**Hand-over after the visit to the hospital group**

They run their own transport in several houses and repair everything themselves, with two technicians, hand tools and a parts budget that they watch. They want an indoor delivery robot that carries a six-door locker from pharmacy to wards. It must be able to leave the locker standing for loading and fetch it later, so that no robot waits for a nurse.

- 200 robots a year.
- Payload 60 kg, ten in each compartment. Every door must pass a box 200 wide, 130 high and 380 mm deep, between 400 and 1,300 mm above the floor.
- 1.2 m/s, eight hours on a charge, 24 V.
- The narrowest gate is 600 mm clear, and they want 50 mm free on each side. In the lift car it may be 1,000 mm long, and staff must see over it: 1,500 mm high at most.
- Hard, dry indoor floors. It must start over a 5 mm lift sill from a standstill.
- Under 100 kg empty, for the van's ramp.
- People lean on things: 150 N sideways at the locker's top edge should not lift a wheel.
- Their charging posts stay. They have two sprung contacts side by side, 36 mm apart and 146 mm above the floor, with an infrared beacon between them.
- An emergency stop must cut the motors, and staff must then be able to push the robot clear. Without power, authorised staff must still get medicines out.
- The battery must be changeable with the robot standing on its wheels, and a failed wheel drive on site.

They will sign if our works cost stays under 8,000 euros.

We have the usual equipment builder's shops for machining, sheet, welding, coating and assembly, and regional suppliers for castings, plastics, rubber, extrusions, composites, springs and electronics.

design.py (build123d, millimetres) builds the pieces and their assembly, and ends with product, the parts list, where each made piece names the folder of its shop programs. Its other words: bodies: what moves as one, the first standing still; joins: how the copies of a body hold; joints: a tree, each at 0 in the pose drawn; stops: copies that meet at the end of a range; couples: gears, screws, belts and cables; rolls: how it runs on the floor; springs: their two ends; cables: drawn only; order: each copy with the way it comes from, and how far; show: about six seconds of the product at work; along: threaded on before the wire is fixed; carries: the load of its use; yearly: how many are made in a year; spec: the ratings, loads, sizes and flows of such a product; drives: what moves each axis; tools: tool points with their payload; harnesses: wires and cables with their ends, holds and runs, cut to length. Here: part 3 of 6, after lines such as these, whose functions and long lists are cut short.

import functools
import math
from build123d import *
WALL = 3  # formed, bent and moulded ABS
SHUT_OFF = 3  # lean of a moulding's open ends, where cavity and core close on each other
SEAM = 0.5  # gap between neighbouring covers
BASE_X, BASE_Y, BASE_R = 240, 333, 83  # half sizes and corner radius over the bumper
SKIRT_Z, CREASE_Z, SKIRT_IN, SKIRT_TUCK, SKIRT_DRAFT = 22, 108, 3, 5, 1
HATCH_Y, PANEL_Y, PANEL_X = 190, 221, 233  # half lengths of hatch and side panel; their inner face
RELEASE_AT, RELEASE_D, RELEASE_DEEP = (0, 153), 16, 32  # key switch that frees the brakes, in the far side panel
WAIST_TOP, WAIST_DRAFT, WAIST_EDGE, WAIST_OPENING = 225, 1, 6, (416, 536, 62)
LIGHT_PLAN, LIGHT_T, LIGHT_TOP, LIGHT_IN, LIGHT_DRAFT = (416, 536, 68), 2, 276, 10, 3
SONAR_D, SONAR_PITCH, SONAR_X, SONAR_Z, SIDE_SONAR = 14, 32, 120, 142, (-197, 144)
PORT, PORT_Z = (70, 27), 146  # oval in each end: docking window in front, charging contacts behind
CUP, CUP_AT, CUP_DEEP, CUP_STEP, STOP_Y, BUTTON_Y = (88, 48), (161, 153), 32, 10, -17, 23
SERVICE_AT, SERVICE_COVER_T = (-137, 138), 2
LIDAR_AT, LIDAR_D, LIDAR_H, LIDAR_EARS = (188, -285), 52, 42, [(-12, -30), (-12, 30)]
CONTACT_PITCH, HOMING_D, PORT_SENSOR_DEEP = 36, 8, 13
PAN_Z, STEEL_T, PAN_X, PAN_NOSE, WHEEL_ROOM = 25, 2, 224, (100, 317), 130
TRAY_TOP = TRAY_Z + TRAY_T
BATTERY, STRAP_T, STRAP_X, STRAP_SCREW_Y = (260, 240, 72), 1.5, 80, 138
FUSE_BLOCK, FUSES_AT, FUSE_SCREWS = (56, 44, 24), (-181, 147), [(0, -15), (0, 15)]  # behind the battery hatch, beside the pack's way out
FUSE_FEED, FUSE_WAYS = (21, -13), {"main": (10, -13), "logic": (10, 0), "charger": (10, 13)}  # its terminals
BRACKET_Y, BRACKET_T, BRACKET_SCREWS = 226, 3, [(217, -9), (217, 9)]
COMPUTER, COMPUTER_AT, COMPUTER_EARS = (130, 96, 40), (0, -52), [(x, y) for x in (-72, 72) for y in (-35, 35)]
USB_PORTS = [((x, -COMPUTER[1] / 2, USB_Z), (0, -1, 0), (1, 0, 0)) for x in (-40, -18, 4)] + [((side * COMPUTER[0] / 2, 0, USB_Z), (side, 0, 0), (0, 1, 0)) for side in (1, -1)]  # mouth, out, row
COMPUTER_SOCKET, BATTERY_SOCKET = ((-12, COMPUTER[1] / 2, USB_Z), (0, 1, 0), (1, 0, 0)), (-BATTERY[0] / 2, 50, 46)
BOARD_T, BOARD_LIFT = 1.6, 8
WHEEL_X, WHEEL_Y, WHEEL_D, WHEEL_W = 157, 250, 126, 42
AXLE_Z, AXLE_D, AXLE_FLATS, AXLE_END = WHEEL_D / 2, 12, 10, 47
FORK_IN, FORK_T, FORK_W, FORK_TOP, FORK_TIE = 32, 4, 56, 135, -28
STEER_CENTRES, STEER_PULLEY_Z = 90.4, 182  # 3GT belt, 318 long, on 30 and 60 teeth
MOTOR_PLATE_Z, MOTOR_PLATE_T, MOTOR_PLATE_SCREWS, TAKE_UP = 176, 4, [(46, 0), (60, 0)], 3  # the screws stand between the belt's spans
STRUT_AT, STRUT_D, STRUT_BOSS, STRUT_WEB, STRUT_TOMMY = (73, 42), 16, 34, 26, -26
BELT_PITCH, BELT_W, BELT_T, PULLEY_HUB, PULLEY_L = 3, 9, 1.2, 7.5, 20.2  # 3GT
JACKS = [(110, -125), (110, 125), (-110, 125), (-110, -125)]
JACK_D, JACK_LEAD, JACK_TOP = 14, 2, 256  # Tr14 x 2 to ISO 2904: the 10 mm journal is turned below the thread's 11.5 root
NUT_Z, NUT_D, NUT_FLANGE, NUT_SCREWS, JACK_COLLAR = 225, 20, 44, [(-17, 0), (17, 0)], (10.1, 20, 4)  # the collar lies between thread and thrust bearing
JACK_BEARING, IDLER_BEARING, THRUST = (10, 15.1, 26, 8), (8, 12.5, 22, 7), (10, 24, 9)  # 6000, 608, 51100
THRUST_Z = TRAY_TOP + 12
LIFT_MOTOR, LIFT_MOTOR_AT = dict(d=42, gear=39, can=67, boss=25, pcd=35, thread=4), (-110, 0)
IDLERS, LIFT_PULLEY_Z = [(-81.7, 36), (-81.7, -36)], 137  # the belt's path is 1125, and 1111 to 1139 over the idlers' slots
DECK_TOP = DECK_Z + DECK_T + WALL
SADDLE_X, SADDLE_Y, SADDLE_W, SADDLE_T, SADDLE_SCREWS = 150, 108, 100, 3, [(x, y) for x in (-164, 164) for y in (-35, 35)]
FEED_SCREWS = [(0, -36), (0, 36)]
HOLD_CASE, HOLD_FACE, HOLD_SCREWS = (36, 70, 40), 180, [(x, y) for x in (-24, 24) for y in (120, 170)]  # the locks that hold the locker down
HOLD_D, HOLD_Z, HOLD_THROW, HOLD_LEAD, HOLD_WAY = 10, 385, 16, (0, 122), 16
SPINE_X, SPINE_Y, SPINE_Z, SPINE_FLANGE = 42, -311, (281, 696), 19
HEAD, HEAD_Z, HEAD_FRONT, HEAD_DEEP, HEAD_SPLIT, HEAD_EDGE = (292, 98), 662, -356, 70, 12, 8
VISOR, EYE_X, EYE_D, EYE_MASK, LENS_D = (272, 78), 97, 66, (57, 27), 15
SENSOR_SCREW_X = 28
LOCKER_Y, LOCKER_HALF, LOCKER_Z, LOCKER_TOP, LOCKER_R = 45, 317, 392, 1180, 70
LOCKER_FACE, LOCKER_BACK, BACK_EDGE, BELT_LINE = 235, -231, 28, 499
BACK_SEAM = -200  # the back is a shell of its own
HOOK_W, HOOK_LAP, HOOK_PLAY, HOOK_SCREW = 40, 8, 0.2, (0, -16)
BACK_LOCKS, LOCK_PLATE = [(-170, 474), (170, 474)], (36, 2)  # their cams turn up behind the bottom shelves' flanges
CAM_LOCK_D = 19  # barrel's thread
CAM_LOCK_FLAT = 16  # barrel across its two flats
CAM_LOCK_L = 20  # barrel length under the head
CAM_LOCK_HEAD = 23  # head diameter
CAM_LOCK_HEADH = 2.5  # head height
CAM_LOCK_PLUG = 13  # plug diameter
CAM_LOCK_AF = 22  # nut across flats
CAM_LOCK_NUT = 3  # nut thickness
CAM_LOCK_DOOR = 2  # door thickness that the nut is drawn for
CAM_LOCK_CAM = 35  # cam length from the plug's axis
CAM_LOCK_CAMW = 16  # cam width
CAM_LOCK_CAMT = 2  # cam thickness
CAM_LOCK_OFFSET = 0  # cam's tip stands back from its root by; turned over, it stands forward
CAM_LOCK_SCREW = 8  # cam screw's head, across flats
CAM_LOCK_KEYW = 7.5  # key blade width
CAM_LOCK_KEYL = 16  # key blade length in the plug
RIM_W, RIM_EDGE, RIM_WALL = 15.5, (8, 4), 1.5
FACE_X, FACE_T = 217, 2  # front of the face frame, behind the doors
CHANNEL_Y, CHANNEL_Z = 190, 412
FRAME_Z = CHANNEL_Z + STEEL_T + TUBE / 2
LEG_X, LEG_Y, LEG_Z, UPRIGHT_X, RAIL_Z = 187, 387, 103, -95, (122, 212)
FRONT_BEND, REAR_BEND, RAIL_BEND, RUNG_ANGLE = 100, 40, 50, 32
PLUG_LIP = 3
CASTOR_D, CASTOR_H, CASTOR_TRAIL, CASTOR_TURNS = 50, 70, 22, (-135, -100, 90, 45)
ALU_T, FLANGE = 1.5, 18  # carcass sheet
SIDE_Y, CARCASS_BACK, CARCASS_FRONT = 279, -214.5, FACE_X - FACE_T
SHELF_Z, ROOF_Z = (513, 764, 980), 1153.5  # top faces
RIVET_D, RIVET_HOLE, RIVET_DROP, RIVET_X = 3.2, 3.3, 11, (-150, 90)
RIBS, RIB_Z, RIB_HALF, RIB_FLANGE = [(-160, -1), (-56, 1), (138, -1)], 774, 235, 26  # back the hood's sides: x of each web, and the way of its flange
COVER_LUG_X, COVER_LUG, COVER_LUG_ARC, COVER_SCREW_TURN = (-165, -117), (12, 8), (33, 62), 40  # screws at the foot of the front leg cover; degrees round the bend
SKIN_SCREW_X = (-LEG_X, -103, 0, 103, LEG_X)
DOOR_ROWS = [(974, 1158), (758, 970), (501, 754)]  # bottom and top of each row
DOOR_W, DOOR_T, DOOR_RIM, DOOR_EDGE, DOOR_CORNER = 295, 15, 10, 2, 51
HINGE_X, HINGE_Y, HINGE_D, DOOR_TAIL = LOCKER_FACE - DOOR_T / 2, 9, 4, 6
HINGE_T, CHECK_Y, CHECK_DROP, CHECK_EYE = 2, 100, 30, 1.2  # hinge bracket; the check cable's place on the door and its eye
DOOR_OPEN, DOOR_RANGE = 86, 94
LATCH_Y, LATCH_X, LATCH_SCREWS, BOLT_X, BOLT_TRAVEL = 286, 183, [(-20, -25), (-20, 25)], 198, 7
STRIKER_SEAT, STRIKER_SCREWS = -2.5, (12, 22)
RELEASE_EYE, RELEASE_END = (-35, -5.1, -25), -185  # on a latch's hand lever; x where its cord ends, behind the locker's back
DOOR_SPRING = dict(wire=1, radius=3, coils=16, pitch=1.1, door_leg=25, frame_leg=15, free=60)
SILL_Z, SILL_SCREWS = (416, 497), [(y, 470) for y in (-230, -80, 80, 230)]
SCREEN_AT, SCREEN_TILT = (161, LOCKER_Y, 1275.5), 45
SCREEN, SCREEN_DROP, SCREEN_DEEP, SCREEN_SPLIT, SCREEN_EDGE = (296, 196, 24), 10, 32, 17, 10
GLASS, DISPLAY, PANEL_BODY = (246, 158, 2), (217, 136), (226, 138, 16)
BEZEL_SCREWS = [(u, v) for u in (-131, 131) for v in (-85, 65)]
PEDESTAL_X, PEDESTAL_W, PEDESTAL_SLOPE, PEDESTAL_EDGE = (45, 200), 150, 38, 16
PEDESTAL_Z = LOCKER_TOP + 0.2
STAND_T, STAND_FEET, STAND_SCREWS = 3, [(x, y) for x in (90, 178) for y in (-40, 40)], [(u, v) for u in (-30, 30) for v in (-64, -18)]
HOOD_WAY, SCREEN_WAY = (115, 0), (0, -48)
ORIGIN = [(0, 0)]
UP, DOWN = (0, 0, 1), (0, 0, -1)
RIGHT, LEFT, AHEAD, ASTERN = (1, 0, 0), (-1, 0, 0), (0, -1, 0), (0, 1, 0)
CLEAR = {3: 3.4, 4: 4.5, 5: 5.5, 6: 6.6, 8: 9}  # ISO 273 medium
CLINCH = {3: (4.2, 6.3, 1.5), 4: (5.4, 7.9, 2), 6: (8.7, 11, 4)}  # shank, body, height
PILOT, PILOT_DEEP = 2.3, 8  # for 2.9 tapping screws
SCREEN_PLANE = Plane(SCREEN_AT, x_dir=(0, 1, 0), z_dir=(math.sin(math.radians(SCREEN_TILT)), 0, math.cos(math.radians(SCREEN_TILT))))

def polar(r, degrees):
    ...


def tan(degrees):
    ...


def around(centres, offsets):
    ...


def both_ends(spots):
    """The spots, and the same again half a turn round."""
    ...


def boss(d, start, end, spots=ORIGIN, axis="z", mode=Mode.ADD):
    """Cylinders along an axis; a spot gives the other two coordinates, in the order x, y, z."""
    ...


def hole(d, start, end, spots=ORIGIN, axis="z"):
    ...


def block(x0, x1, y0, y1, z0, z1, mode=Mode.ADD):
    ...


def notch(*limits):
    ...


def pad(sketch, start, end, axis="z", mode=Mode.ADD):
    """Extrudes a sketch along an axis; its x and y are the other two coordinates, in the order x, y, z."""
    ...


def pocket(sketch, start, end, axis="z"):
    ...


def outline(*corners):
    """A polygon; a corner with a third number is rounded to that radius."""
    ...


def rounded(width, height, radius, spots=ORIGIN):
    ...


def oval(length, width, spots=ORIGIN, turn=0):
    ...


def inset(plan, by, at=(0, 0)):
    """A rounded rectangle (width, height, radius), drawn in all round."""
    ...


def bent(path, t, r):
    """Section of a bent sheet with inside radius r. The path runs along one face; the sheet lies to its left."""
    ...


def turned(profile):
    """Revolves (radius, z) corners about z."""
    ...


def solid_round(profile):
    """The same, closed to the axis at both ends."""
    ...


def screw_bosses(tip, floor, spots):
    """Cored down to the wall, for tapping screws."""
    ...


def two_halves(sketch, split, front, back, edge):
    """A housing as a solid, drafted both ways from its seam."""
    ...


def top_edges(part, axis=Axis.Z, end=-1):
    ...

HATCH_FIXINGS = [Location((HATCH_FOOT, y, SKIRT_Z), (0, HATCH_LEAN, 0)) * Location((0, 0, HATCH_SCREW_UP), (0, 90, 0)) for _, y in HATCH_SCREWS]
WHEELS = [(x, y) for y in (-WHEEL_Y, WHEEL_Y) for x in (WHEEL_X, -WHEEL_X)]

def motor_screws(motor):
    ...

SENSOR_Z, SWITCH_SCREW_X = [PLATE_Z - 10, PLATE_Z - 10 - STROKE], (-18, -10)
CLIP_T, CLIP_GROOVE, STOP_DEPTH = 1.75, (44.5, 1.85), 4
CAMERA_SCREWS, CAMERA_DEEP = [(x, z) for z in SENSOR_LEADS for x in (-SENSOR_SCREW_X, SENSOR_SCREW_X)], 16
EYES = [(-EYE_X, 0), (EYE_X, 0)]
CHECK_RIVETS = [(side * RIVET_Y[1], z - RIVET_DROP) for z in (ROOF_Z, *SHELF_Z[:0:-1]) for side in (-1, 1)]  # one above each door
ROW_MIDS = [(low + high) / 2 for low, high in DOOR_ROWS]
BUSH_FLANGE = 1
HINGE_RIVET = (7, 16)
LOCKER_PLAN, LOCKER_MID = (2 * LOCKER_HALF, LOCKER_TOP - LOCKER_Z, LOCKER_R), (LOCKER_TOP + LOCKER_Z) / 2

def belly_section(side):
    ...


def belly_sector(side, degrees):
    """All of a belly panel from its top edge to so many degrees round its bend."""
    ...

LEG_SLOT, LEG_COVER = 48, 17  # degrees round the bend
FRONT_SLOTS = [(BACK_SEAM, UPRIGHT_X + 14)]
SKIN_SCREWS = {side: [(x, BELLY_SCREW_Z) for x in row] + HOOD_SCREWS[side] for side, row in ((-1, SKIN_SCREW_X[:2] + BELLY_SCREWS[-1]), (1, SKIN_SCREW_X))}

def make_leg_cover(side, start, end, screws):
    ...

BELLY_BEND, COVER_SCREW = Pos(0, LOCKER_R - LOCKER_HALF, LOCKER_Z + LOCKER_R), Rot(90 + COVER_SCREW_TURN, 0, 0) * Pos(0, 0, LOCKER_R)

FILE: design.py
def make_front_leg_cover():
    with BuildPart() as cover:
        add(make_leg_cover(-1, BACK_SEAM, FRONT_SLOTS[0][1] - SEAM, SKIN_SCREW_X[:2]))
        pad(belly_section(-1) & belly_sector(-1, LEG_SLOT - 0.5), 14 - LEG_X, UPRIGHT_X - 14, "x")  # comes down between the two tubes
        with Locations(*[Pos(x, 0, 0) * BELLY_BEND * COVER_SCREW for x in COVER_LUG_X]):
            Cylinder(CLEAR[3] / 2, 3 * WALL, mode=Mode.SUBTRACT)
    return cover.part


def make_cover_lug():  # bonded inside the belly
    (wide, thick), r = COVER_LUG, LOCKER_R - WALL
    with BuildPart() as lug:
        boss(2 * r, -wide / 2, wide / 2, axis="x")
        hole(2 * (r - thick), -wide, wide, axis="x")
        pad(outline((0, 0), *[polar(2 * r, 180 + turn) for turn in COVER_LUG_ARC]), -wide, wide, "x", Mode.INTERSECT)
        with Locations(COVER_SCREW):
            Cylinder(PILOT / 2, 4 * thick, mode=Mode.SUBTRACT)
    return lug.part


def make_rear_leg_cover():
    return make_leg_cover(1, -13, 13, [0])


@functools.cache
def back_body(wall=0, past=0):
    """The locker's back as a solid; z points out of it."""
    with BuildPart() as body:
        extrude(Pos(0, 0, -past) * inset(LOCKER_PLAN, wall - past * tan(3)), amount=BACK_SEAM - LOCKER_BACK - wall + past, taper=3)
        fillet(top_edges(body), BACK_EDGE - wall)
    return body.part


BACK_NOTCH = (2 * CHANNEL_Y, 2 * (CHANNEL_Z - LOCKER_Z), 6, [(LOCKER_Y, LOCKER_Z - LOCKER_MID)])  # the docking channel runs right through


def lock_holes(spots=ORIGIN):
    """The double-D hole of a 19 mm cam lock."""
    with BuildSketch() as shape:
        with Locations(*spots):
            Circle(CAM_LOCK_D / 2 + 0.1)
            Rectangle(CAM_LOCK_FLAT + 0.2, 2 * CAM_LOCK_D, mode=Mode.INTERSECT)
    return shape.sketch


def make_locker_back():
    with BuildPart() as back:
        add(back_body())
        add(back_body(WALL, 2), mode=Mode.SUBTRACT)
        split(bisect_by=Plane.XY.offset(SEAM))
        pocket(lock_holes(around([(0, -LOCKER_MID)], BACK_LOCKS)), 0, BACK_SEAM - LOCKER_BACK)
        pocket(rounded(*BACK_NOTCH), 0, BACK_SEAM - LOCKER_BACK)
    return back.part


def make_lock_plate():
    with BuildPart() as plate:
        boss(LOCK_PLATE[0], -LOCK_PLATE[1], 0)
        pocket(lock_holes(), -LOCK_PLATE[1], 0)
    return plate.part


HOOK_T, HOOK_PLAN = CARCASS_BACK - ALU_T - LOCKER_BACK - WALL, (HOOK_W, HOOK_W, 4, [(0, HOOK_LAP - HOOK_W / 2)])


def make_bonding_block():  # one on the carcass and one, turned over, on the back hook into each other
    with BuildPart() as hook:
        pad(rounded(*HOOK_PLAN), -HOOK_T, 0, "x")
        notch(-HOOK_T / 2 - HOOK_PLAY, 0, -HOOK_W, HOOK_W, 0, HOOK_LAP)
        hole(PILOT, -HOOK_T, 0, [HOOK_SCREW], "x")
    return hook.part


RIM_Y, RIM_Z, RIM_BEND = LOCKER_HALF - RIM_W / 2, LOCKER_TOP - LOCKER_MID - RIM_W / 2, LOCKER_R - RIM_W / 2
RIM_PATH = [(CHANNEL_Y - LOCKER_Y, -RIM_Z), (RIM_Y, -RIM_Z), (RIM_Y, RIM_Z), (-RIM_Y, RIM_Z), (-RIM_Y, -RIM_Z), (-CHANNEL_Y - LOCKER_Y, -RIM_Z)]  # open at the docking channel


def rim_section(wall=0):
    """x points to the doors' middle, y out of their face."""
    half, high = RIM_W / 2 - wall, LOCKER_FACE - FACE_X - wall
    return outline((-half, wall, 0.5), (half, wall, 0.5), (half, high, RIM_EDGE[1] - wall), (-half, high, RIM_EDGE[0] - wall))


def make_door_surround():
    """A hollow extrusion, bent round the doors; z points out of them, y is up."""
    with BuildPart() as rim:
        with BuildLine() as line:
            FilletPolyline(*RIM_PATH, radius=RIM_BEND)
        sweep(Pos(*RIM_PATH[0]) * (Plane.YZ * (rim_section() - rim_section(RIM_WALL))), line.wire())
    return rim.part


SILL_HALF, SILL_T, SILL_POCKETS = DOOR_W + HINGE_Y - DOOR_TAIL, LOCKER_FACE - FACE_X, (126, 56, 8, [(y, sum(SILL_Z) / 2) for y in (-155, 0, 155)])
SILL_CORNERS = [(-SILL_HALF, SILL_Z[1], 3), (-SILL_HALF, SILL_Z[0], DOOR_CORNER), (SILL_HALF, SILL_Z[0], DOOR_CORNER), (SILL_HALF, SILL_Z[1], 3)]


def make_sill():
    """z points out of the doors, y is up."""
    with BuildPart() as sill:
        pad(outline(*SILL_CORNERS), 0, SILL_T)
        fillet(top_edges(sill), DOOR_EDGE)
        pocket(rounded(*SILL_POCKETS), 0, SILL_T - 4)
        hole(PILOT, 0, 10, SILL_SCREWS)
    return sill.part


# ================================================================ doors: z is the hinge, x points out, y to the free edge
STRIKER_Y = LATCH_Y - HINGE_Y
STRIKER_POCKET, HINGE_BORE = (15, 36, 3.5, [(STRIKER_Y, 13)]), 5.5


def door_sketches(row, round_corner):
    """Half the height, the outline, and the hollow behind the face, which is open toward the hinge and leaves two lugs for the check cable."""
    half, edge = (DOOR_ROWS[row][1] - DOOR_ROWS[row][0]) / 2, DOOR_W - DOOR_TAIL
    low, high = [DOOR_CORNER if round_corner == way else 3 for way in (-1, 1)]
    inner, stile, tip = half - DOOR_RIM, 26, half - CHECK_DROP - 7
    lug = [(CHECK_Y + 7, inner, 8), (CHECK_Y + 7, tip, 5), (CHECK_Y - 7, tip, 5), (CHECK_Y - 7, inner, 8)]
    return (half, outline((-DOOR_TAIL, -half, 3), (edge, -half, low), (edge, half, high), (-DOOR_TAIL, half, 3)),
            outline((-16, -inner), *[(y, -z, r) for y, z, r in lug[::-1]], (edge - stile, -inner, max(low - stile, 8)), (edge - stile, inner, max(high - stile, 8)), *lug, (-16, inner)))


def door_pilots(half):
    return [(STRIKER_Y, z) for z in STRIKER_SCREWS] + [(CHECK_Y, way * (half - CHECK_DROP)) for way in (-1, 1)]


def make_door(row, round_corner=0):
    (half, face, hollow), back = door_sketches(row, round_corner), -DOOR_T / 2
    with BuildPart() as door:
        pad(face, back, -back, "x")
        fillet(top_edges(door, Axis.X), DOOR_EDGE)
        pocket(hollow, back, -back - WALL, "x")
        pocket(rounded(*STRIKER_POCKET), back, STRIKER_SEAT, "x")
        hole(PILOT, back, STRIKER_SEAT + 8.2, door_pilots(half), "x")
        hole(HINGE_BORE, -half, half)
    return door.part


def make_top_front_door():
    return make_door(0, -1)


def make_top_rear_door():
    return make_door(0, 1)


def make_middle_door():
    return make_door(1)


def make_bottom_door():
    return make_door(2)


def make_striker():
    tip = BOLT_X - HINGE_X - 8
    with BuildPart() as striker:
        pad(bent([(tip, -1), (STRIKER_SEAT, -1), (STRIKER_SEAT, 28)], STEEL_T, STEEL_T), -6, 6, "y")
        fillet(top_edges(striker, Axis.X, 0).filter_by(Axis.Z), 3)
        pocket(rounded(8, 7, 0.8, [(BOLT_X - HINGE_X + 0.5, 0)]), -1, 1)
        hole(CLEAR[3], STRIKER_SEAT - STEEL_T, STRIKER_SEAT, [(0, z) for z in STRIKER_SCREWS], "x")
    return striker.part


def make_hinge_bracket():
    reach, ears = HINGE_X - FACE_X, both_ends([(0, HINGE_Y)])
    with BuildPart() as bracket:
        pad(bent([(0, 23), (0, 0), (5, 0)], HINGE_T, HINGE_T), -HINGE_Y - 4, HINGE_Y + 4, "y")
        notch(0, 5, 4 - HINGE_Y, HINGE_Y - 4, 0, 3 * HINGE_T)  # the doors' tails swing in here
        for _, y in ears:
            pad(outline((4.5, y - 4), (reach + 4, y - 4, 3.9), (reach + 4, y + 4, 3.9), (4.5, y + 4)), 0, HINGE_T)
        hole(HINGE_D + 0.2, 0, HINGE_T, [(reach, y) for _, y in ears])
        hole(RIVET_HOLE, 0, HINGE_T, [(side * HINGE_RIVET[0], HINGE_RIVET[1]) for side in (-1, 1)], "x")
    return bracket.part


# Each door has its own rod, which stands on the one below; the sill carries the lowest, and with it off they drop out one by one
ROD_ENDS = [LOCKER_TOP - RIM_W - 0.2, *[(above[0] + below[1]) / 2 for above, below in zip(DOOR_ROWS, DOOR_ROWS[1:])], SILL_Z[1]]
ROD_LENGTHS, ROD_POINT = [top - bottom for top, bottom in zip(ROD_ENDS, ROD_ENDS[1:])], [(1, 0), (HINGE_D / 2, 3)]


def make_hinge_rod(row=2):
    with BuildPart() as rod:
        solid_round(ROD_POINT + [(HINGE_D / 2, ROD_LENGTHS[row])])
    return rod.part


def make_middle_hinge_rod():
    return make_hinge_rod(1)


def make_top_hinge_rod():
    return make_hinge_rod(0)


def spring_legs(opened):
    """Root and tip of the leg on the door and of the leg on the frame, and the degrees wound between them."""
    s, r = DOOR_SPRING, DOOR_SPRING["radius"]
    def lean(length, reach):
        return math.degrees(math.asin(reach / math.hypot(r, length)) - math.atan2(r, length))
    on_door = 90 - lean(s["door_leg"], DOOR_T / 2 - WALL - s["wire"] / 2) - opened
    on_frame = 90 + lean(s["frame_leg"], HINGE_X - FACE_X - s["wire"] / 2)
    wound = 360 * s["coils"] + 180 - (on_frame - on_door)
    high = s["pitch"] * wound / 360
    legs = []
    for way, side, length, z in ((on_door, -90, s["door_leg"], 0), (on_frame, 90, s["frame_leg"], -high)):
        root = Vector(*polar(r, way + side), z)
        legs.append((root, root + Vector(*polar(length, way))))
    return legs, wound


def make_door_spring(opened=0):
    (legs, _), wire, r = spring_legs(opened), DOOR_SPRING["wire"], DOOR_SPRING["radius"]
    with BuildPart() as spring:
        for root, tip in legs:
            with BuildSketch(Plane(root, z_dir=tip - root)):
                Circle(wire / 2)
            extrude(amount=(tip - root).length)
        boss(2 * r + wire + 0.04, wire / 2 + 0.02, legs[1][0].Z - wire / 2 - 0.02)
        hole(2 * r - wire - 0.04, -30, 30)
    return spring.part


def make_open_door_spring():
    return make_door_spring(DOOR_OPEN)


# ================================================================ screen: z looks out of the display, y is up its slope
SCREEN_HEEL = SCREEN_AT[0] + (SCREEN_AT[2] - LOCKER_TOP) / tan(SCREEN_TILT) - SCREEN_DEEP / polar(1, SCREEN_TILT)[1]  # x where the screen's back meets the roof


@functools.cache
def screen_body(wall=0):
    return two_halves(inset(SCREEN, wall, (0, -SCREEN_DROP)), -SCREEN_SPLIT, -wall, wall - SCREEN_DEEP, SCREEN_EDGE - wall)


@functools.cache
def screen_outside():
    with BuildPart() as body:
        add(screen_body())
        pocket(rounded(GLASS[0] + 0.6, GLASS[1] + 0.6, 5.3), -GLASS[2], 0)
    return body.part


def make_screen_bezel():
    with BuildPart() as room:
        add(screen_body(WALL))
        pocket(rounded(GLASS[0] + 5, GLASS[1] + 5, 7.5), -GLASS[2] - 2.5, 0)  # ledge for the glass
    with BuildPart() as bezel:
        add(screen_outside())
        add(room.part, mode=Mode.SUBTRACT)
        split(bisect_by=Plane.XY.offset(-SCREEN_SPLIT), keep=Keep.TOP)
        screw_bosses(WALL - SCREEN_DEEP, -WALL, BEZEL_SCREWS)
        pocket(rounded(PANEL_BODY[0] + 4, PANEL_BODY[1] + 4, 4), -10, 0)
    return bezel.part


def make_screen_back():
    with BuildPart() as back:
        add(screen_body())
        add(screen_body(WALL), mode=Mode.SUBTRACT)
        split(bisect_by=Plane.XY.offset(-SCREEN_SPLIT - 0.2), keep=Keep.BOTTOM)
        for d, spots in ((CLEAR[3], BEZEL_SCREWS), (CLEAR[4], STAND_SCREWS), (20, [SCREEN_WAY])):
            hole(d, -SCREEN_DEEP, WALL - SCREEN_DEEP, spots)
    return back.part


SCREEN_POST = (6, 10, LOCKER_TOP - WALL - ROOF_Z)  # bore, outside, length


def make_screen_post():  # spacer between roof and hood
    return make_ring(*SCREEN_POST)


def make_screen_stand():
    run, rise = polar(96, SCREEN_TILT)
    back = Pos(0, -LOCKER_Y, 0) * SCREEN_PLANE.location * Pos(0, 0, -SCREEN_DEEP)
    with BuildPart() as stand:
        pad(bent([(78, LOCKER_TOP), (SCREEN_HEEL, LOCKER_TOP), (SCREEN_HEEL - run, LOCKER_TOP + rise)], STAND_T, STAND_T), -52, 52, "y")
        hole(24, LOCKER_TOP, LOCKER_TOP + STAND_T, [HOOD_WAY])
        hole(CLINCH[4][0], LOCKER_TOP, LOCKER_TOP + STAND_T, STAND_FEET)
        for d, spots in ((CLINCH[4][0], STAND_SCREWS), (24, [SCREEN_WAY])):
            with Locations(*[back * Pos(*at) for at in spots]):
                Cylinder(d / 2, 3 * STAND_T, mode=Mode.SUBTRACT)
    return stand.part

@functools.cache
def pedestal_body(wall=0):
    """The wedge between roof and screen, as a solid."""
    (tail, toe), sunk = PEDESTAL_X, 30
    start, half = tail + wall / polar(1, PEDESTAL_SLOPE)[1] - sunk / tan(PEDESTAL_SLOPE), PEDESTAL_W / 2 - wall
    crest = (start + 240, LOCKER_TOP - sunk + 240 * tan(PEDESTAL_SLOPE))
    toe_top = LOCKER_TOP + (SCREEN_HEEL - toe) * tan(SCREEN_TILT)
    with BuildPart() as body:
        pad(outline((start, LOCKER_TOP - sunk), (crest[0], LOCKER_TOP - sunk), crest), -half, half, "y")
        pad(outline((-half, LOCKER_TOP - sunk), (half, LOCKER_TOP - sunk), (half - 4, crest[1]), (4 - half, crest[1])), start, crest[0], "x", Mode.INTERSECT)
        fillet(body.edges().sort_by(SortBy.LENGTH)[-2:], PEDESTAL_EDGE - wall)
        if not wall:
            pad(outline((tail + 1, PEDESTAL_Z), (toe + (toe_top - PEDESTAL_Z) * tan(SHUT_OFF), PEDESTAL_Z), (toe, toe_top),
                        (tail + 5, LOCKER_TOP + (SCREEN_HEEL - tail - 5) * tan(SCREEN_TILT))), -half, half, "y", Mode.INTERSECT)
    return body.part


def make_pedestal():
    with BuildPart() as pedestal:
        add(pedestal_body())
        add(pedestal_body(WALL), mode=Mode.SUBTRACT)
    return pedestal.part


# ================================================================ standard parts
def hexagon(across):
    with BuildSketch() as shape:
        RegularPolygon(across / 2, 6, major_radius=False)
    return shape.sketch


def make_ring(bore, d, length):
    with BuildPart() as ring:
        boss(d, 0, length)
        hole(bore, 0, length)
    return ring.part


def make_pin(d, length, start=0):
    with BuildPart() as pin:
        boss(d, start, start + length)
        chamfer(pin.edges().filter_by(GeomType.CIRCLE), 0.3)
    return pin.part


@functools.cache
def make_screw(name):
    """A screw by its standard and size."""
    standard, size = name.split()
    d, length = map(float, size.lstrip("M").split("x"))
    shank = [(0, -length), (0.38 * d, -length), (d / 2, 0.12 * d - length)]
    with BuildPart() as screw:
        if standard == "ISO4762":
            r = {3: 2.75, 4: 3.5, 5: 4.25, 6: 5}[d]
            turned(shank + [(d / 2, 0), (r, 0), (r, 0.9 * d), (0.9 * r, d), (0, d)])
            pocket(hexagon(0.8 * d), 0.45 * d, d)
        elif standard == "ISO7380":
            r = {3: 2.85, 4: 3.8, 5: 4.75, 6: 5.25}[d]
            turned(shank + [(d / 2, 0), (r, 0), (r, 0.1 * d), (0.6 * r, 0.55 * d, 0.35 * d), (0, 0.55 * d)])
            pocket(hexagon(0.62 * d), 0.2 * d, d)
        elif standard == "ISO10642":
            turned(shank + [(d / 2, -0.62 * d), (1.12 * d, 0), (0, 0)])
            pocket(hexagon(0.62 * d), -0.44 * d, 0)
        else:
            turned([(0, -length), (0.3, -length), (d / 2, 0.8 * d - length), (d / 2, 0), (0.95 * d, 0), (0.95 * d, 0.83 * d, 0.4 * d), (0, 0.83 * d)])
            pocket(oval(d, 0.7) + oval(d, 0.7, turn=90), 0.4 * d, d)
    return screw.part


def make_security_screw():
    with BuildPart() as screw:
        add(make_screw("ISO7380 M3x6"))
        boss(0.8, 0, 1.6)
    return screw.part


def make_nut(thread, across, high):
    with BuildPart() as nut:
        pad(hexagon(across), 0, high)
        hole(thread, 0, high)
    return nut.part


def make_clinch_nut(thread):
    shank, body, high = CLINCH[thread]
    with BuildPart() as nut:
        turned([(thread / 2, -0.9), (shank / 2, -0.9), (shank / 2, 0), (body / 2, 0), (body / 2, high), (thread / 2, high)])
    return nut.part


def make_board_post():
    with BuildPart() as post:
        boss(6.49, 0, BOARD_LIFT)
        chamfer(post.edges().filter_by(GeomType.CIRCLE), 0.44)
        pad(Rot(0, 0, 30) * hexagon(5.5), 0, BOARD_LIFT, mode=Mode.INTERSECT)
        hole(3, 2, BOARD_LIFT)
        turned([(0, 0), (1.175, 0), (1.175, -0.75), (1.5, -0.75), (1.5, -5.7), (1.2, -6), (0, -6)])
    return post.part


def make_blind_rivet(grip):
    r = RIVET_D / 2
    with BuildPart() as rivet:
        turned([(0.9, 1), (2, 0.9), (3.25, 0.3), (3.25, 0), (r, 0), (r, -grip), (2.2, -grip), (2.2, -grip - 1.5), (r, -grip - 2.4), (0.9, -grip - 2.4)])
    return rivet.part


# DIN 471 by shaft: groove, thickness, width of ring, height and width of lug, plier hole, gap
SHAFT_CIRCLIPS = {8: (7.6, 0.8, 1.5, 3.2, 2.4, 1.2, 1.8), 10: (9.6, 1, 1.8, 3.3, 3, 1.5, 2.4), 12: (11.5, 1, 1.8, 3.3, 3.4, 1.7, 3.3), 20: (19, 1.2, 2.6, 4, 4, 2, 3.6)}


def make_shaft_circlip(shaft):
    groove, t, width, lug, lug_w, plier, gap = SHAFT_CIRCLIPS[shaft]
    inner, across, hanging = groove / 2, (gap + lug_w) / 2, (Align.CENTER, Align.MAX)
    with BuildPart() as ring:
        with BuildSketch() as flat:
            with Locations((0, 0.2 * width)):
                Circle(inner + 0.8 * width)
            with Locations((-across, -0.6 * inner), (across, -0.6 * inner)):
                Rectangle(lug_w, inner + lug, align=hanging)
            Circle(inner + lug, mode=Mode.INTERSECT)
            Circle(inner, mode=Mode.SUBTRACT)
            Rectangle(gap, inner + 2 * lug, align=hanging, mode=Mode.SUBTRACT)
            fillet(flat.vertices(), 0.15 * width)
            down = math.sqrt((inner + lug - plier) ** 2 - across**2)
            with Locations((-across, -down), (across, -down)):
                Circle(plier / 2, mode=Mode.SUBTRACT)
        extrude(amount=t)
    return ring.part


def make_carrier_circlip():
    outer, width, lug, plier, gap = CLIP_GROOVE[0] / 2, 4.1, 5.9, 2.5, 7.1  # DIN 472, 42 x 1.75
    reach, across = outer - lug + plier, gap / 2 + plier
    turn = math.asin(across / reach)
    with BuildPart() as ring:
        with BuildSketch() as flat:
            Circle(outer + width)
            with Locations((0, -0.2 * width)):
                Circle(outer - 0.8 * width, mode=Mode.SUBTRACT)
            with Locations(Rot(0, 0, math.degrees(turn)) * Pos(-gap / 4, -outer)):
                Rectangle(2 * plier + gap / 2, 2 * lug)
            mirror(about=Plane.YZ)
            Circle(outer, mode=Mode.INTERSECT)
            Rectangle(gap, 2 * outer, align=(Align.CENTER, Align.MAX), mode=Mode.SUBTRACT)
            fillet(flat.vertices(), 0.2 * width)
            with Locations(*[(side * across, -reach * math.cos(turn)) for side in (-1, 1)]):
                Circle(plier / 2, mode=Mode.SUBTRACT)
        extrude(amount=CLIP_T)
    return ring.part


THRUST_BALL, THRUST_WASHER, THRUST_TRACK = 4.762, 2.6, (THRUST[0] + THRUST[1]) / 4  # 3/16 inch balls


def make_thrust_bearing_upper():
    with BuildPart() as washer:
        add(make_ring(THRUST[0], THRUST[1], THRUST_WASHER))
        with Locations((0, 0, THRUST[2] / 2)):
            Torus(THRUST_TRACK, THRUST_BALL / 2 + 0.02, mode=Mode.SUBTRACT)
    return washer.part


def make_thrust_bearing_lower():
    """Housing washer, cage and balls."""
    with BuildPart() as race:
        add(make_ring(THRUST[0] + 1, THRUST[1], THRUST_WASHER))
        add(Pos(0, 0, THRUST[2] / 2 - 0.8) * make_ring(THRUST[0] + 1.5, THRUST[1] - 1.5, 1.6))
        with Locations((0, 0, THRUST[2] / 2)), PolarLocations(THRUST_TRACK, 10):
            Sphere(THRUST_BALL / 2)
    return race.part


def make_inner_ring(size):
    return make_ring(size[0], size[1], size[3])


def make_outer_ring(size):
    _, inner, d, width = size
    with BuildPart() as ring:
        add(make_ring(inner + 0.2, d, width))
        for z in (0, width - 0.3):
            hole(0.85 * d, z, z + 0.3)  # the seals lie below the ring's faces
    return ring.part


def make_wrapped_bush(bore, d, length):
    with BuildPart() as bush:
        turned([(bore / 2, 0), (d / 2 - 0.2, 0), (d / 2, 0.6), (d / 2, length - 0.6), (d / 2 - 0.2, length), (bore / 2, length)])
        notch(-0.1, 0.1, -d, 0, 0, length)  # the joint
    return bush.part


def make_flanged_bush():
    with BuildPart() as bush:
        turned([(2.03, -6), (2.75, -6), (2.75, 0), (4.25, 0), (4.25, BUSH_FLANGE), (2.03, BUSH_FLANGE)])
    return bush.part


def make_grommet(d, t, bore):
    r = d / 2
    with BuildPart() as grommet:
        turned([(bore / 2, -t - 2, bore and 0.4), (r - 0.5, -t - 2), (r + 1, -t), (r, -t), (r, 0), (r + 2.5, 0, 0.8), (r + 2.5, 2, 0.8), (bore / 2, 2, bore and 0.4)])
    return grommet.part


def make_tie_mount():
    """The bundle lies along x, on the bridge."""
    with BuildPart() as mount:
        pad(rounded(13, 13, 2), 0, 1)
        block(-4, 4, -2.5, 2.5, 0, TIE_MOUNT_H)
        notch(-2, 2, -3, 3, 1, TIE_MOUNT_H - 1.2)
    return mount.part


TIE_MOUNT_H = 4


def pulley_radius(teeth):
    return teeth * BELT_PITCH / 2 / math.pi - 0.38


def make_pulley(teeth, bore):
    r = pulley_radius(teeth)
    with BuildPart() as pulley:
        boss(2 * r, PULLEY_HUB, PULLEY_L)
        hole(1.9, PULLEY_HUB, PULLEY_L, [polar(r - 0.33, 360 * k / teeth) for k in range(teeth)])
        for z in (PULLEY_HUB, PULLEY_L - 1.2):
            boss(2 * r + 4, z, z + 1.2)
        boss(bore + 12, 0, PULLEY_HUB)
        hole(bore, 0, PULLEY_L)
        hole(4, 0, bore + 6, [(0, PULLEY_HUB / 2)], "x")
    return pulley.part


def make_set_screw():
    with BuildPart() as screw:
        turned([(0, -6), (1.55, -6), (2, -5.5), (2, 0), (0, 0)])
        pocket(hexagon(2), -2.3, 0)
    return screw.part


def make_belt(wheels):
    """A belt anticlockwise round (x, y, radius)."""
    def face(out):
        circles, spans = [(Vector(x, y), r + out if r > 0 else r - BELT_T + out) for x, y, r in wheels], []
        for (a, ra), (b, rb) in zip(circles, circles[1:] + circles[:1]):
            normal = (b - a).normalized().rotate(Axis.Z, -math.degrees(math.acos((ra - rb) / (b - a).length)))
            spans.append((a + normal * ra, b + normal * rb))
        with BuildSketch() as shape:
            with BuildLine():
                for (start, end), (onward, _) in zip(spans, spans[1:] + spans[:1]):
                    Line(start, end)
                    TangentArc(end, onward, tangent=end - start)
            make_face()
        return shape.sketch
    with BuildPart() as belt:
        pad(face(BELT_T), -BELT_W / 2, BELT_W / 2)
        pocket(face(0), -BELT_W / 2, BELT_W / 2)
    return belt.part


def make_steering_belt():
    return make_belt([(0, 0, pulley_radius(60)), (STEER_CENTRES, 0, pulley_radius(30))])


def make_lift_belt():
    jacks, idlers = [(*at, pulley_radius(30)) for at in JACKS], [(*at, -IDLER_BEARING[2] / 2) for at in IDLERS]
    return make_belt(jacks[:3] + [idlers[0], (*LIFT_MOTOR_AT, pulley_radius(24)), idlers[1], jacks[3]])


# ================================================================ bought units
def make_gearbox(motor):
    d = motor["d"]
    with BuildPart() as case:
        boss(d, -motor["gear"], 0)
        chamfer(case.edges().filter_by(GeomType.CIRCLE), 0.4)
        for z in (-8, 2 - motor["gear"]):
            add(Pos(0, 0, z) * make_ring(d - 0.8, d, 0.5), mode=Mode.SUBTRACT)  # joints of cover, ring gear and flange
        boss(motor["boss"], 0, 2.5)
        hole(motor["thread"], -7, 7, motor_screws(motor))
        hole(8.2, -7, 2.5)
    return case.part


def motor_socket(motor):
    """The mouth of the six-way socket on the encoder's cap."""
    return 0, -0.2 * (motor["d"] - 0.2), -motor["gear"] - motor["can"] - 18.5


def make_motor(motor):
    d, can, end, (_, y, mouth) = motor["d"] - 0.2, motor["can"], -motor["gear"] - motor["can"], motor_socket(motor)
    with BuildPart() as case:
        boss(d, end, end + can)
        fillet(top_edges(case, end=0), 0.03 * d)
        boss(d + 0.16, end + 0.15 * can, end + 0.75 * can)  # flux ring
        boss(0.9 * d, end - 14, end)  # encoder
        block(-8.7, 8.7, y - 2.9, y + 2.9, mouth, mouth + 5)
        notch(-7.9, 7.9, y - 2.1, y + 2.1, mouth, mouth + 4.5)  # JST XH
    return case.part


def make_motor_shaft():
    with BuildPart() as shaft:
        turned([(0, -7), (4, -7), (4, 19.6), (3.6, 20), (0, 20)])
        notch(3, 4, -4, 4, 5, 20)
    return shaft.part


def make_hub_stator():
    with BuildPart() as stator:
        boss(AXLE_D, -AXLE_END, AXLE_END, axis="x")
        block(-AXLE_END, AXLE_END, -AXLE_FLATS / 2, AXLE_FLATS / 2, -10, 10, Mode.INTERSECT)
        boss(17, -FORK_IN, FORK_IN, axis="x")
        boss(86, -14, 14, axis="x")
    return stator.part


def make_hub_rotor():
    with BuildPart() as rotor:
        boss(102, -19, 19, axis="x")
        boss(44, -24, 24, axis="x")
        hole(87, -14.2, 14.2, axis="x")
        hole(17.1, -24, 24, axis="x")
    return rotor.part


def make_hub_tyre():
    with BuildPart() as tyre:
        boss(WHEEL_D, -WHEEL_W / 2, WHEEL_W / 2, axis="x")
        fillet(tyre.edges().filter_by(GeomType.CIRCLE), 9)
        hole(102, -WHEEL_W, WHEEL_W, axis="x")
    return tyre.part


def make_lead_screw():
    shoulder, end = THRUST_Z + THRUST[2] + JACK_COLLAR[2], LIFT_PULLEY_Z - PULLEY_L
    with BuildPart() as screw:
        turned([(0, end), (4.5, end), (5, end + 0.5), (5, TRAY_TOP - 1.1), (4.8, TRAY_TOP - 1.1), (4.8, TRAY_TOP), (5, TRAY_TOP), (5, shoulder),
                (JACK_D / 2, shoulder), (JACK_D / 2, JACK_TOP - 1), (JACK_D / 2 - 1, JACK_TOP), (0, JACK_TOP)])
        notch(4, 5, -5, 5, end, LIFT_PULLEY_Z)
    return screw.part


def make_lead_nut():
    with BuildPart() as nut:
        solid_round([(NUT_FLANGE / 2, -3), (NUT_FLANGE / 2, 5), (NUT_D / 2, 5), (NUT_D / 2, 24.5), (NUT_D / 2 - 0.5, 25)])
        hole(JACK_D + 0.1, -3, 25)
        hole(4, -3, 5, NUT_SCREWS)
    return nut.part


def make_battery():
    with BuildPart() as battery:
        pad(rounded(BATTERY[0], BATTERY[1], 8), 0, BATTERY[2])
        fillet(top_edges(battery), 3)
        with Locations(BATTERY_SOCKET):
            Box(16, 16, 9, mode=Mode.SUBTRACT)  # XT60
        x, y, z = BATTERY_SOCKET
        boss(3.5, x + 0.5, x + 8, [(y - 3.6, z), (y + 3.6, z)], "x")
    return battery.part


def make_fuse_block():
    long, wide, high = FUSE_BLOCK
    with BuildPart() as holder:
        pad(rounded(long, wide, 3), 0, high)
        pad(rounded(19, 5, 1, [(12 - long / 2, y) for _, y in FUSE_WAYS.values()]), high, high + 12)  # blade fuses to ISO 8820-3
        hole(5, high - 12, high, [FUSE_FEED, *FUSE_WAYS.values()])
        hole(CLEAR[4], 0, 3, FUSE_SCREWS)
        hole(9, 3, high, FUSE_SCREWS)
    return holder.part


def make_computer():
    w, d, h = COMPUTER
    with BuildPart() as computer:
        pad(rounded(w, d, 4), 0, h)
        pad(rounded(w + 28, d - 10, 4), 0, 2)
        hole(CLEAR[4], 0, 2, COMPUTER_EARS)
        pocket(rounded(4, d + 4, 1, [(x, 0) for x in range(-56, 57, 8)]), h - 7, h)  # cooling fins
        for size, ports in (((12.5, 5.1, 24), USB_PORTS), ((7, 7, 12), [COMPUTER_SOCKET])):  # USB-A, Micro-Fit
            with Locations(*[Plane(at, x_dir=row, z_dir=out) for at, out, row in ports]):
                Box(*size, mode=Mode.SUBTRACT)
    return computer.part


def make_lidar():
    with BuildPart() as lidar:
        boss(LIDAR_D, 0, 20)
        boss(LIDAR_D - 3, 20, LIDAR_H)
        fillet(top_edges(lidar), 3)
        pad(oval(69, 9, [(LIDAR_EARS[0][0], 0)], 90), 0, 2)
        hole(CLEAR[3], 0, 2, LIDAR_EARS)
    return lidar.part


def make_sonar(heads):
    """z looks out of the cover's inner face."""
    with BuildPart() as sonar:
        pad(rounded(SONAR_PITCH * (heads - 1) + 20, 20, 3), -12, 0)
        boss(SONAR_D, 0, WALL + 0.5, [(SONAR_PITCH * (k - (heads - 1) / 2), 0) for k in range(heads)])
    return sonar.part


def make_range_sensor():
    """z looks out through the docking window."""
    with BuildPart() as sensor:
        pad(rounded(42, 16, 4), -PORT_SENSOR_DEEP, 0)
        hole(10, -1, 0, both_ends([(9, 0)]))  # lenses
    return sensor.part


def make_homing_receiver():
    """z looks out between the charging contacts."""
    with BuildPart() as receiver:
        pad(rounded(16, 22, 3), -PORT_SENSOR_DEEP, -3)
        boss(HOMING_D, -3, WALL)
    return receiver.part


def make_camera(size, lenses, reach, lead):
    """z looks out from the spine; the lead leaves a nose that passes back through it."""
    with BuildPart() as camera:
        pad(rounded(size[0], size[1], 5), 0, CAMERA_DEEP)
        boss(LENS_D, CAMERA_DEEP, reach, [(x, 0) for x in lenses])
        block(lead - 5, lead + 5, -7, 7, -13, 0)
        hole(CLEAR[3], 0, CAMERA_DEEP, both_ends([(SENSOR_SCREW_X, 0)]))
    return camera.part


def make_speaker():
    with BuildPart() as speaker:
        pad(rounded(44, 22, 4), -12, 0)
        pocket(oval(36, 14), -1, 0)
    return speaker.part


STRIP_Z = LIGHT_TOP - 26
STRIP_FACE = LIGHT_T + 0.05 + (STRIP_Z - WAIST_TOP) * tan(LIGHT_DRAFT)
STRIP_END = (STRIP_FACE + 1 - LIGHT_PLAN[0] / 2, 30, STRIP_Z + 4)


def make_light_strip():
    """An LED tape round the inside of the light wall."""
    z, face = STRIP_Z, STRIP_FACE
    with BuildPart() as strip:
        extrude(Pos(0, 0, z) * inset(LIGHT_PLAN, face), amount=8, taper=LIGHT_DRAFT)
        pocket(inset(LIGHT_PLAN, face + 2), z, z + 8)
        notch(-BASE_X, 0, -STRIP_END[1], STRIP_END[1], z, z + 8)
    return strip.part


def make_stop_body():
    with BuildPart() as body:
        turned([(0, -13), (11, -13), (11, 0), (14.75, 0), (14.75, 11, 1.2), (9.15, 11), (9.15, 5), (0, 5)])
    return body.part


def make_stop_head():
    with BuildPart() as head:
        turned([(0, 10), (9, 10), (9, 20), (15, 20, 1.5), (15, 39, 9.5), (0, 39)])
    return head.part


def make_stop_nut():
    with BuildPart() as nut:
        boss(29, -8, -2)
        hole(2.9, -8, -2, [polar(14.5, 30 * k) for k in range(12)])
        hole(22, -8, -2)
    return nut.part


def make_stop_contacts():
    with BuildPart() as contacts:
        pad(rounded(29.5, 29.5, 2), -19, -13)
        pad(rounded(9.7, 38, 1, both_ends([(5, 0)])), -47, -19)
        pocket(rounded(4.5, 12, 0.5, [(x, y) for x in (-5, 5) for y in (-19, 19)]), -41, -37)
    return contacts.part


def make_push_button(d):
    with BuildPart() as button:
        turned([(0, -18), (d / 2, -18), (d / 2, 0), (d / 2 + 1.5, 0), (d / 2 + 0.5, 1.8), (d / 2 - 1.5, 1.8), (d / 2 - 1.5, 1), (d / 2 - 2, 1), (d / 2 - 2, 2.4), (0, 2.4)])
    return button.part


def make_release_switch():
    r = RELEASE_D / 2
    with BuildPart() as switch:
        solid_round([(r, -RELEASE_DEEP), (r, 0), (r + 1.5, 0), (r + 0.5, 2.5)])
        pocket(oval(8, 1.6, turn=90), -4, 2.5)  # keyway
    return switch.part


def make_deck_lock():
    wide, long, high = HOLD_CASE
    middle = [(0, HOLD_FACE - long / 2)]
    with BuildPart() as case:
        pad(rounded(wide, long, 3, middle), 0, high)
        pad(rounded(wide + 24, long, 3, middle), 0, 3)
        hole(CLEAR[4], 0, 3, HOLD_SCREWS)
        hole(HOLD_D + 0.1, HOLD_FACE - 3 * HOLD_D - HOLD_THROW, HOLD_FACE, [(0, HOLD_Z - DECK_TOP)], "y")
    return case.part


def make_deck_bolt():
    with BuildPart() as bolt:
        boss(HOLD_D, HOLD_FACE - 3 * HOLD_D, HOLD_FACE + HOLD_THROW, [(0, HOLD_Z - DECK_TOP)], "y")
        chamfer(top_edges(bolt, Axis.Y), 1.5)
    return bolt.part


FEED_POLES = [(0, y) for y in range(-20, 21, 10)]


def make_feed_block():
    high = CHANNEL_Z - DECK_TOP
    with BuildPart() as feed:
        pad(rounded(30, 86, 4), 0, 2)
        pad(rounded(30, 56, 4), 0, high - 6)
        boss(5, high - 6, high, FEED_POLES)  # the plungers, pressed in by 3 of their 5 mm
        hole(CLEAR[4], 0, 2, FEED_SCREWS)
    return feed.part


def make_feed_pad():
    with BuildPart() as feed:
        pad(rounded(30, 58, 2), 0, 12)
        pad(rounded(30, 86, 4), STEEL_T, STEEL_T + 6)
        hole(4, 0, 12, FEED_SCREWS)
    return feed.part


def make_latch_case():
    """y stands off the wall; the striker comes in along -x."""
    x, y, z = RELEASE_EYE
    with BuildPart() as case:
        pad(rounded(60, 70, 3), -7, 7, "y")
        pad(oval(16, 6, [(x + 5, z)]), y - 0.5, y + 0.5, "y")
        hole(2, y - 0.5, y + 0.5, [(x, z)], "y")
        notch(BOLT_X - LATCH_X - 11, 30, -7, 7, -3, 3)
        pocket(rounded(6.2, 5.2, 0.2, [(BOLT_X - LATCH_X, 0)]), -6, 16 + BOLT_TRAVEL)
        hole(4, -7, 7, LATCH_SCREWS, "y")
    return case.part


def make_latch_bolt():
    x = BOLT_X - LATCH_X
    with BuildPart() as bolt:
        pad(outline((x - 3, -4.5), (x - 2.5, -4.5), (x + 3, 2), (x + 3, 16), (x - 3, 16)), -2.5, 2.5, "y")  # the striker lifts it by the slope
    return bolt.part


def make_cam_lock_barrel():
    with BuildPart() as barrel:
        Cylinder(CAM_LOCK_D / 2, CAM_LOCK_L, align=(Align.CENTER, Align.CENTER, Align.MAX))
        Box(CAM_LOCK_D, CAM_LOCK_FLAT, 2 * CAM_LOCK_L, mode=Mode.INTERSECT)
        Cylinder(CAM_LOCK_HEAD / 2, CAM_LOCK_HEADH, align=(Align.CENTER, Align.CENTER, Align.MIN))
        chamfer(barrel.edges().group_by(Axis.Z)[-1], 0.4 * CAM_LOCK_HEADH)
        Cylinder(CAM_LOCK_PLUG / 2 + 0.05, 3 * CAM_LOCK_L, mode=Mode.SUBTRACT)
    return barrel.part


def make_cam_lock_plug():
    root = -CAM_LOCK_L - 0.2  # the cam's near side
    with BuildPart() as plug:
        with Locations((0, 0, CAM_LOCK_HEADH)):
            Cylinder(CAM_LOCK_PLUG / 2, CAM_LOCK_HEADH + CAM_LOCK_L + 0.2, align=(Align.CENTER, Align.CENTER, Align.MAX))
            Box(2.3, CAM_LOCK_KEYW + 0.3, 2 * CAM_LOCK_KEYL + 1, mode=Mode.SUBTRACT)  # keyway
        with BuildSketch(Plane.XY.offset(root - CAM_LOCK_CAMT)):
            Circle(CAM_LOCK_CAMW / 2)
            Rectangle(CAM_LOCK_CAMW / 2 + 4, CAM_LOCK_CAMW, align=(Align.MIN, Align.CENTER))
        extrude(amount=CAM_LOCK_CAMT)
        with Locations((CAM_LOCK_CAMW / 2 + 2, 0, root)):  # the step of an offset cam
            Box(CAM_LOCK_CAMT, CAM_LOCK_CAMW, CAM_LOCK_OFFSET + CAM_LOCK_CAMT, align=(Align.MIN, Align.CENTER, Align.MAX))
        with Locations((CAM_LOCK_CAMW / 2 + 2, 0, root - CAM_LOCK_OFFSET)):
            Box(CAM_LOCK_CAM - CAM_LOCK_CAMW / 2 - 2, CAM_LOCK_CAMW, CAM_LOCK_CAMT, align=(Align.MIN, Align.CENTER, Align.MAX))
        fillet(plug.edges().filter_by(Axis.Z).group_by(Axis.X)[-1], 3)
        with BuildSketch(Plane.XY.offset(root - 5.5)):
            RegularPolygon(CAM_LOCK_SCREW / 2, 6, major_radius=False)
        extrude(amount=5.5 - CAM_LOCK_CAMT)  # the cam's screw
    return plug.part


def make_cam_lock_nut():
    with BuildPart() as nut:
        with BuildSketch(Plane.XY.offset(-CAM_LOCK_DOOR - CAM_LOCK_NUT)):
            RegularPolygon(CAM_LOCK_AF / 2, 6, major_radius=False)
            Circle(CAM_LOCK_D / 2 + 0.05, mode=Mode.SUBTRACT)
        extrude(amount=CAM_LOCK_NUT)
    return nut.part


PANEL_SOCKET = (*SCREEN_WAY, -GLASS[2] - PANEL_BODY[2])


def make_touch_panel():
    with BuildPart() as panel:
        pad(rounded(GLASS[0], GLASS[1], 5), -GLASS[2], 0)
        pad(rounded(PANEL_BODY[0], PANEL_BODY[1], 3), -GLASS[2] - PANEL_BODY[2], -GLASS[2])
        pocket(rounded(*DISPLAY, 0.5), -1, 0)
        with Locations(PANEL_SOCKET):
            Box(10, 4.7, 9, mode=Mode.SUBTRACT)  # JST PH
    return panel.part


def make_display():
    with BuildPart() as display:
        pad(rounded(*DISPLAY, 0.5), -1, 0)
    return display.part


CASTOR_AXLE = (CASTOR_TRAIL, CASTOR_D / 2 - CASTOR_H)


def make_castor_head():
    with BuildPart() as head:
        turned([(0, 15), (4, 15), (5, 14), (5, 0), (18, 0, 2), (18, -4), (6, -4), (6, -6.4), (8.5, -6.4), (8.5, -8.4), (0, -8.4)])
    return head.part


def make_castor_fork():
    x, z = CASTOR_AXLE
    with BuildPart() as fork:
        pad(outline((-12.6, -4.2), (-12.6, -8), (x - 5, z - 8, 6), (x + 10, z - 8, 6), (12.6, -4.2)), -13, 13, "y")
        boss(10, -15.4, 15.4, [CASTOR_AXLE], "y")
        notch(-20, 40, -11, 11, -CASTOR_H, -6.2)
        boss(6, -11, 11, [CASTOR_AXLE], "y")
        boss(36, -6.2, -4.2)
        hole(12.2, -7, -4)
    return fork.part


def make_castor_wheel():
    with BuildPart() as wheel:
        boss(CASTOR_D, -9, 9, [CASTOR_AXLE], "y")
        fillet(wheel.edges().filter_by(GeomType.CIRCLE), 3.6)
        for side in (-1, 1):
            hole(37, side * 4.5, side * 9, [CASTOR_AXLE], "y")
        boss(14, -10.8, 10.8, [CASTOR_AXLE], "y")
        hole(6.2, -11, 11, [CASTOR_AXLE], "y")
    return wheel.part


def make_end_switch():
    with BuildPart() as switch:
        pad(rounded(30, 12, 1.5, [(-7, 0)]), -7, 0, "y")
        hole(3.2, -7, 0, [(x, 0) for x in SWITCH_SCREW_X], "y")
    return switch.part


# ================================================================ places
def facing(point, way):
    """A place whose z points that way."""
    return Plane(point, z_dir=way).location


def level(spots, z, way=UP):
    return [Location((x, y, z), (0 if way == UP else 180, 0, 0)) for x, y in spots]


def within(frames, places):
    return [frame * place for frame in frames for place in places]


def set_screw_at(flat):
    return facing((flat + 6, 0, PULLEY_HUB / 2), RIGHT)


HERE = Location()
ENDS = [Rot(0, 0, 180), HERE]  # front and rear, for pieces drawn at the rear
SIDES = [HERE, Rot(0, 0, 180)]  # door side and far side
CORNERS = ["front left", "front right", "rear left", "rear right"]
UNITS = [Location((x, y, 0), (0, 0, 180 if x > 0 else 0)) for x, y in WHEELS]
STEER_MOTOR_AT, STRUT_PLACES = Pos(STEER_CENTRES, 0, MOTOR_PLATE_Z), within(UNITS, [Pos(*STRUT_AT)])
SKIRT_BRACKETS = within(ENDS, [Location((0, BRACKET_Y, 0), (0, 0, turn)) for turn in (0, 180)])
SKIRT_FACE = BASE_Y - SKIRT_IN
CUP_PLACE = Pos(PANEL_X, *CUP_AT) * Plane.YZ.location
SERVICE_PLACE = Pos(PANEL_X + WALL, *SERVICE_AT) * Plane.YZ.location
STOP_PLACE, BUTTON_PLACE = CUP_PLACE * Pos(STOP_Y, 0, -CUP_DEEP), CUP_PLACE * Pos(BUTTON_Y, 0, -CUP_STEP)
PORT_PLACE = Location((0, SKIRT_FACE - WALL, PORT_Z), (-90, 0, 0))
RELEASE_PLACE, HATCH_PLACES = SIDES[1] * Pos(PANEL_X + WALL, *RELEASE_AT) * Plane.YZ.location, within(SIDES[1:], HATCH_FIXINGS)
CONTACTS = within([PORT_PLACE], level(both_ends([(CONTACT_PITCH / 2, 0)]), 0))
HEAD_PLACE = Location((0, HEAD_FRONT, HEAD_Z), (90, 0, 0))
EYE_PLACES = within([HEAD_PLACE], level(EYES, 0))
NECK_PLACE = Location((0, SPINE_Y, 0), (90, 0, 0))
JACK_PLACES = [Location((x, y, 0), (0, 0, 180 if x > 0 else 0)) for x, y in JACKS]  # the set screws look inward
JACK_PULLEYS = within(JACK_PLACES, level(ORIGIN, LIFT_PULLEY_Z, DOWN))
SADDLES = within(ENDS, [Pos(0, SADDLE_Y, DECK_TOP)])
LOCKER = Pos(0, LOCKER_Y, 0)
LOCKER_ENDS = within([LOCKER], ENDS)
LEG_FEET = [(x, y) for y in (-LEG_Y, LEG_Y) for x in (-LEG_X, LEG_X)]
CASTORS = [Location((*foot, LEG_Z - PLUG_LIP), (0, 0, turn)) for foot, turn in zip(LEG_FEET, CASTOR_TURNS)]
RUNG_AT = ((UPRIGHT_X - LEG_X) / 2, FRONT_BEND - LEG_Y - polar(FRONT_BEND, RUNG_ANGLE)[0], FRAME_Z - FRONT_BEND + polar(FRONT_BEND, RUNG_ANGLE)[1])
DOOR_SIDES = [-1, 1] * 3  # doors 1 to 6; the front column is the rear one turned over
DOOR_ANGLES = [0, 0, 0, DOOR_OPEN, 0, 0]
HINGES = [Location((HINGE_X, LOCKER_Y + side * HINGE_Y, ROW_MIDS[k // 2]), (0 if side > 0 else 180, 0, 0)) for k, side in enumerate(DOOR_SIDES)]
DOORS = [hinge * Rot(0, 0, -angle) for hinge, angle in zip(HINGES, DOOR_ANGLES)]
HINGE_LINES = [(HINGE_X, LOCKER_Y + side * HINGE_Y) for side in (-1, 1)]
LATCHES = within(HINGES, [Pos(LATCH_X - HINGE_X, STRIKER_Y, 0)])
CHECK_ON_FRAME = [LOCKER * facing((FACE_X, y, z), RIGHT) for y, z in CHECK_RIVETS]
CHECK_ON_DOOR = [door * facing((-DOOR_T / 2, CHECK_Y, DOOR_SIDES[k] * (DOOR_ROWS[k // 2][1] - ROW_MIDS[k // 2] - CHECK_DROP)), LEFT) for k, door in enumerate(DOORS)]
SKIN_PLACES = [LOCKER * facing((x, side * LOCKER_HALF, z), (0, side, 0)) for side, screws in SKIN_SCREWS.items() for x, z in screws]
HOOD_SIDES = [LOCKER * Location((0, 0, RIB_Z), (turn, 0, 0)) for turn in (180, 0)]
RIB_PLACES = within(HOOD_SIDES, [Location((x, SIDE_Y, 0), (0, 90 + 90 * way, 0)) for x, way in RIBS])
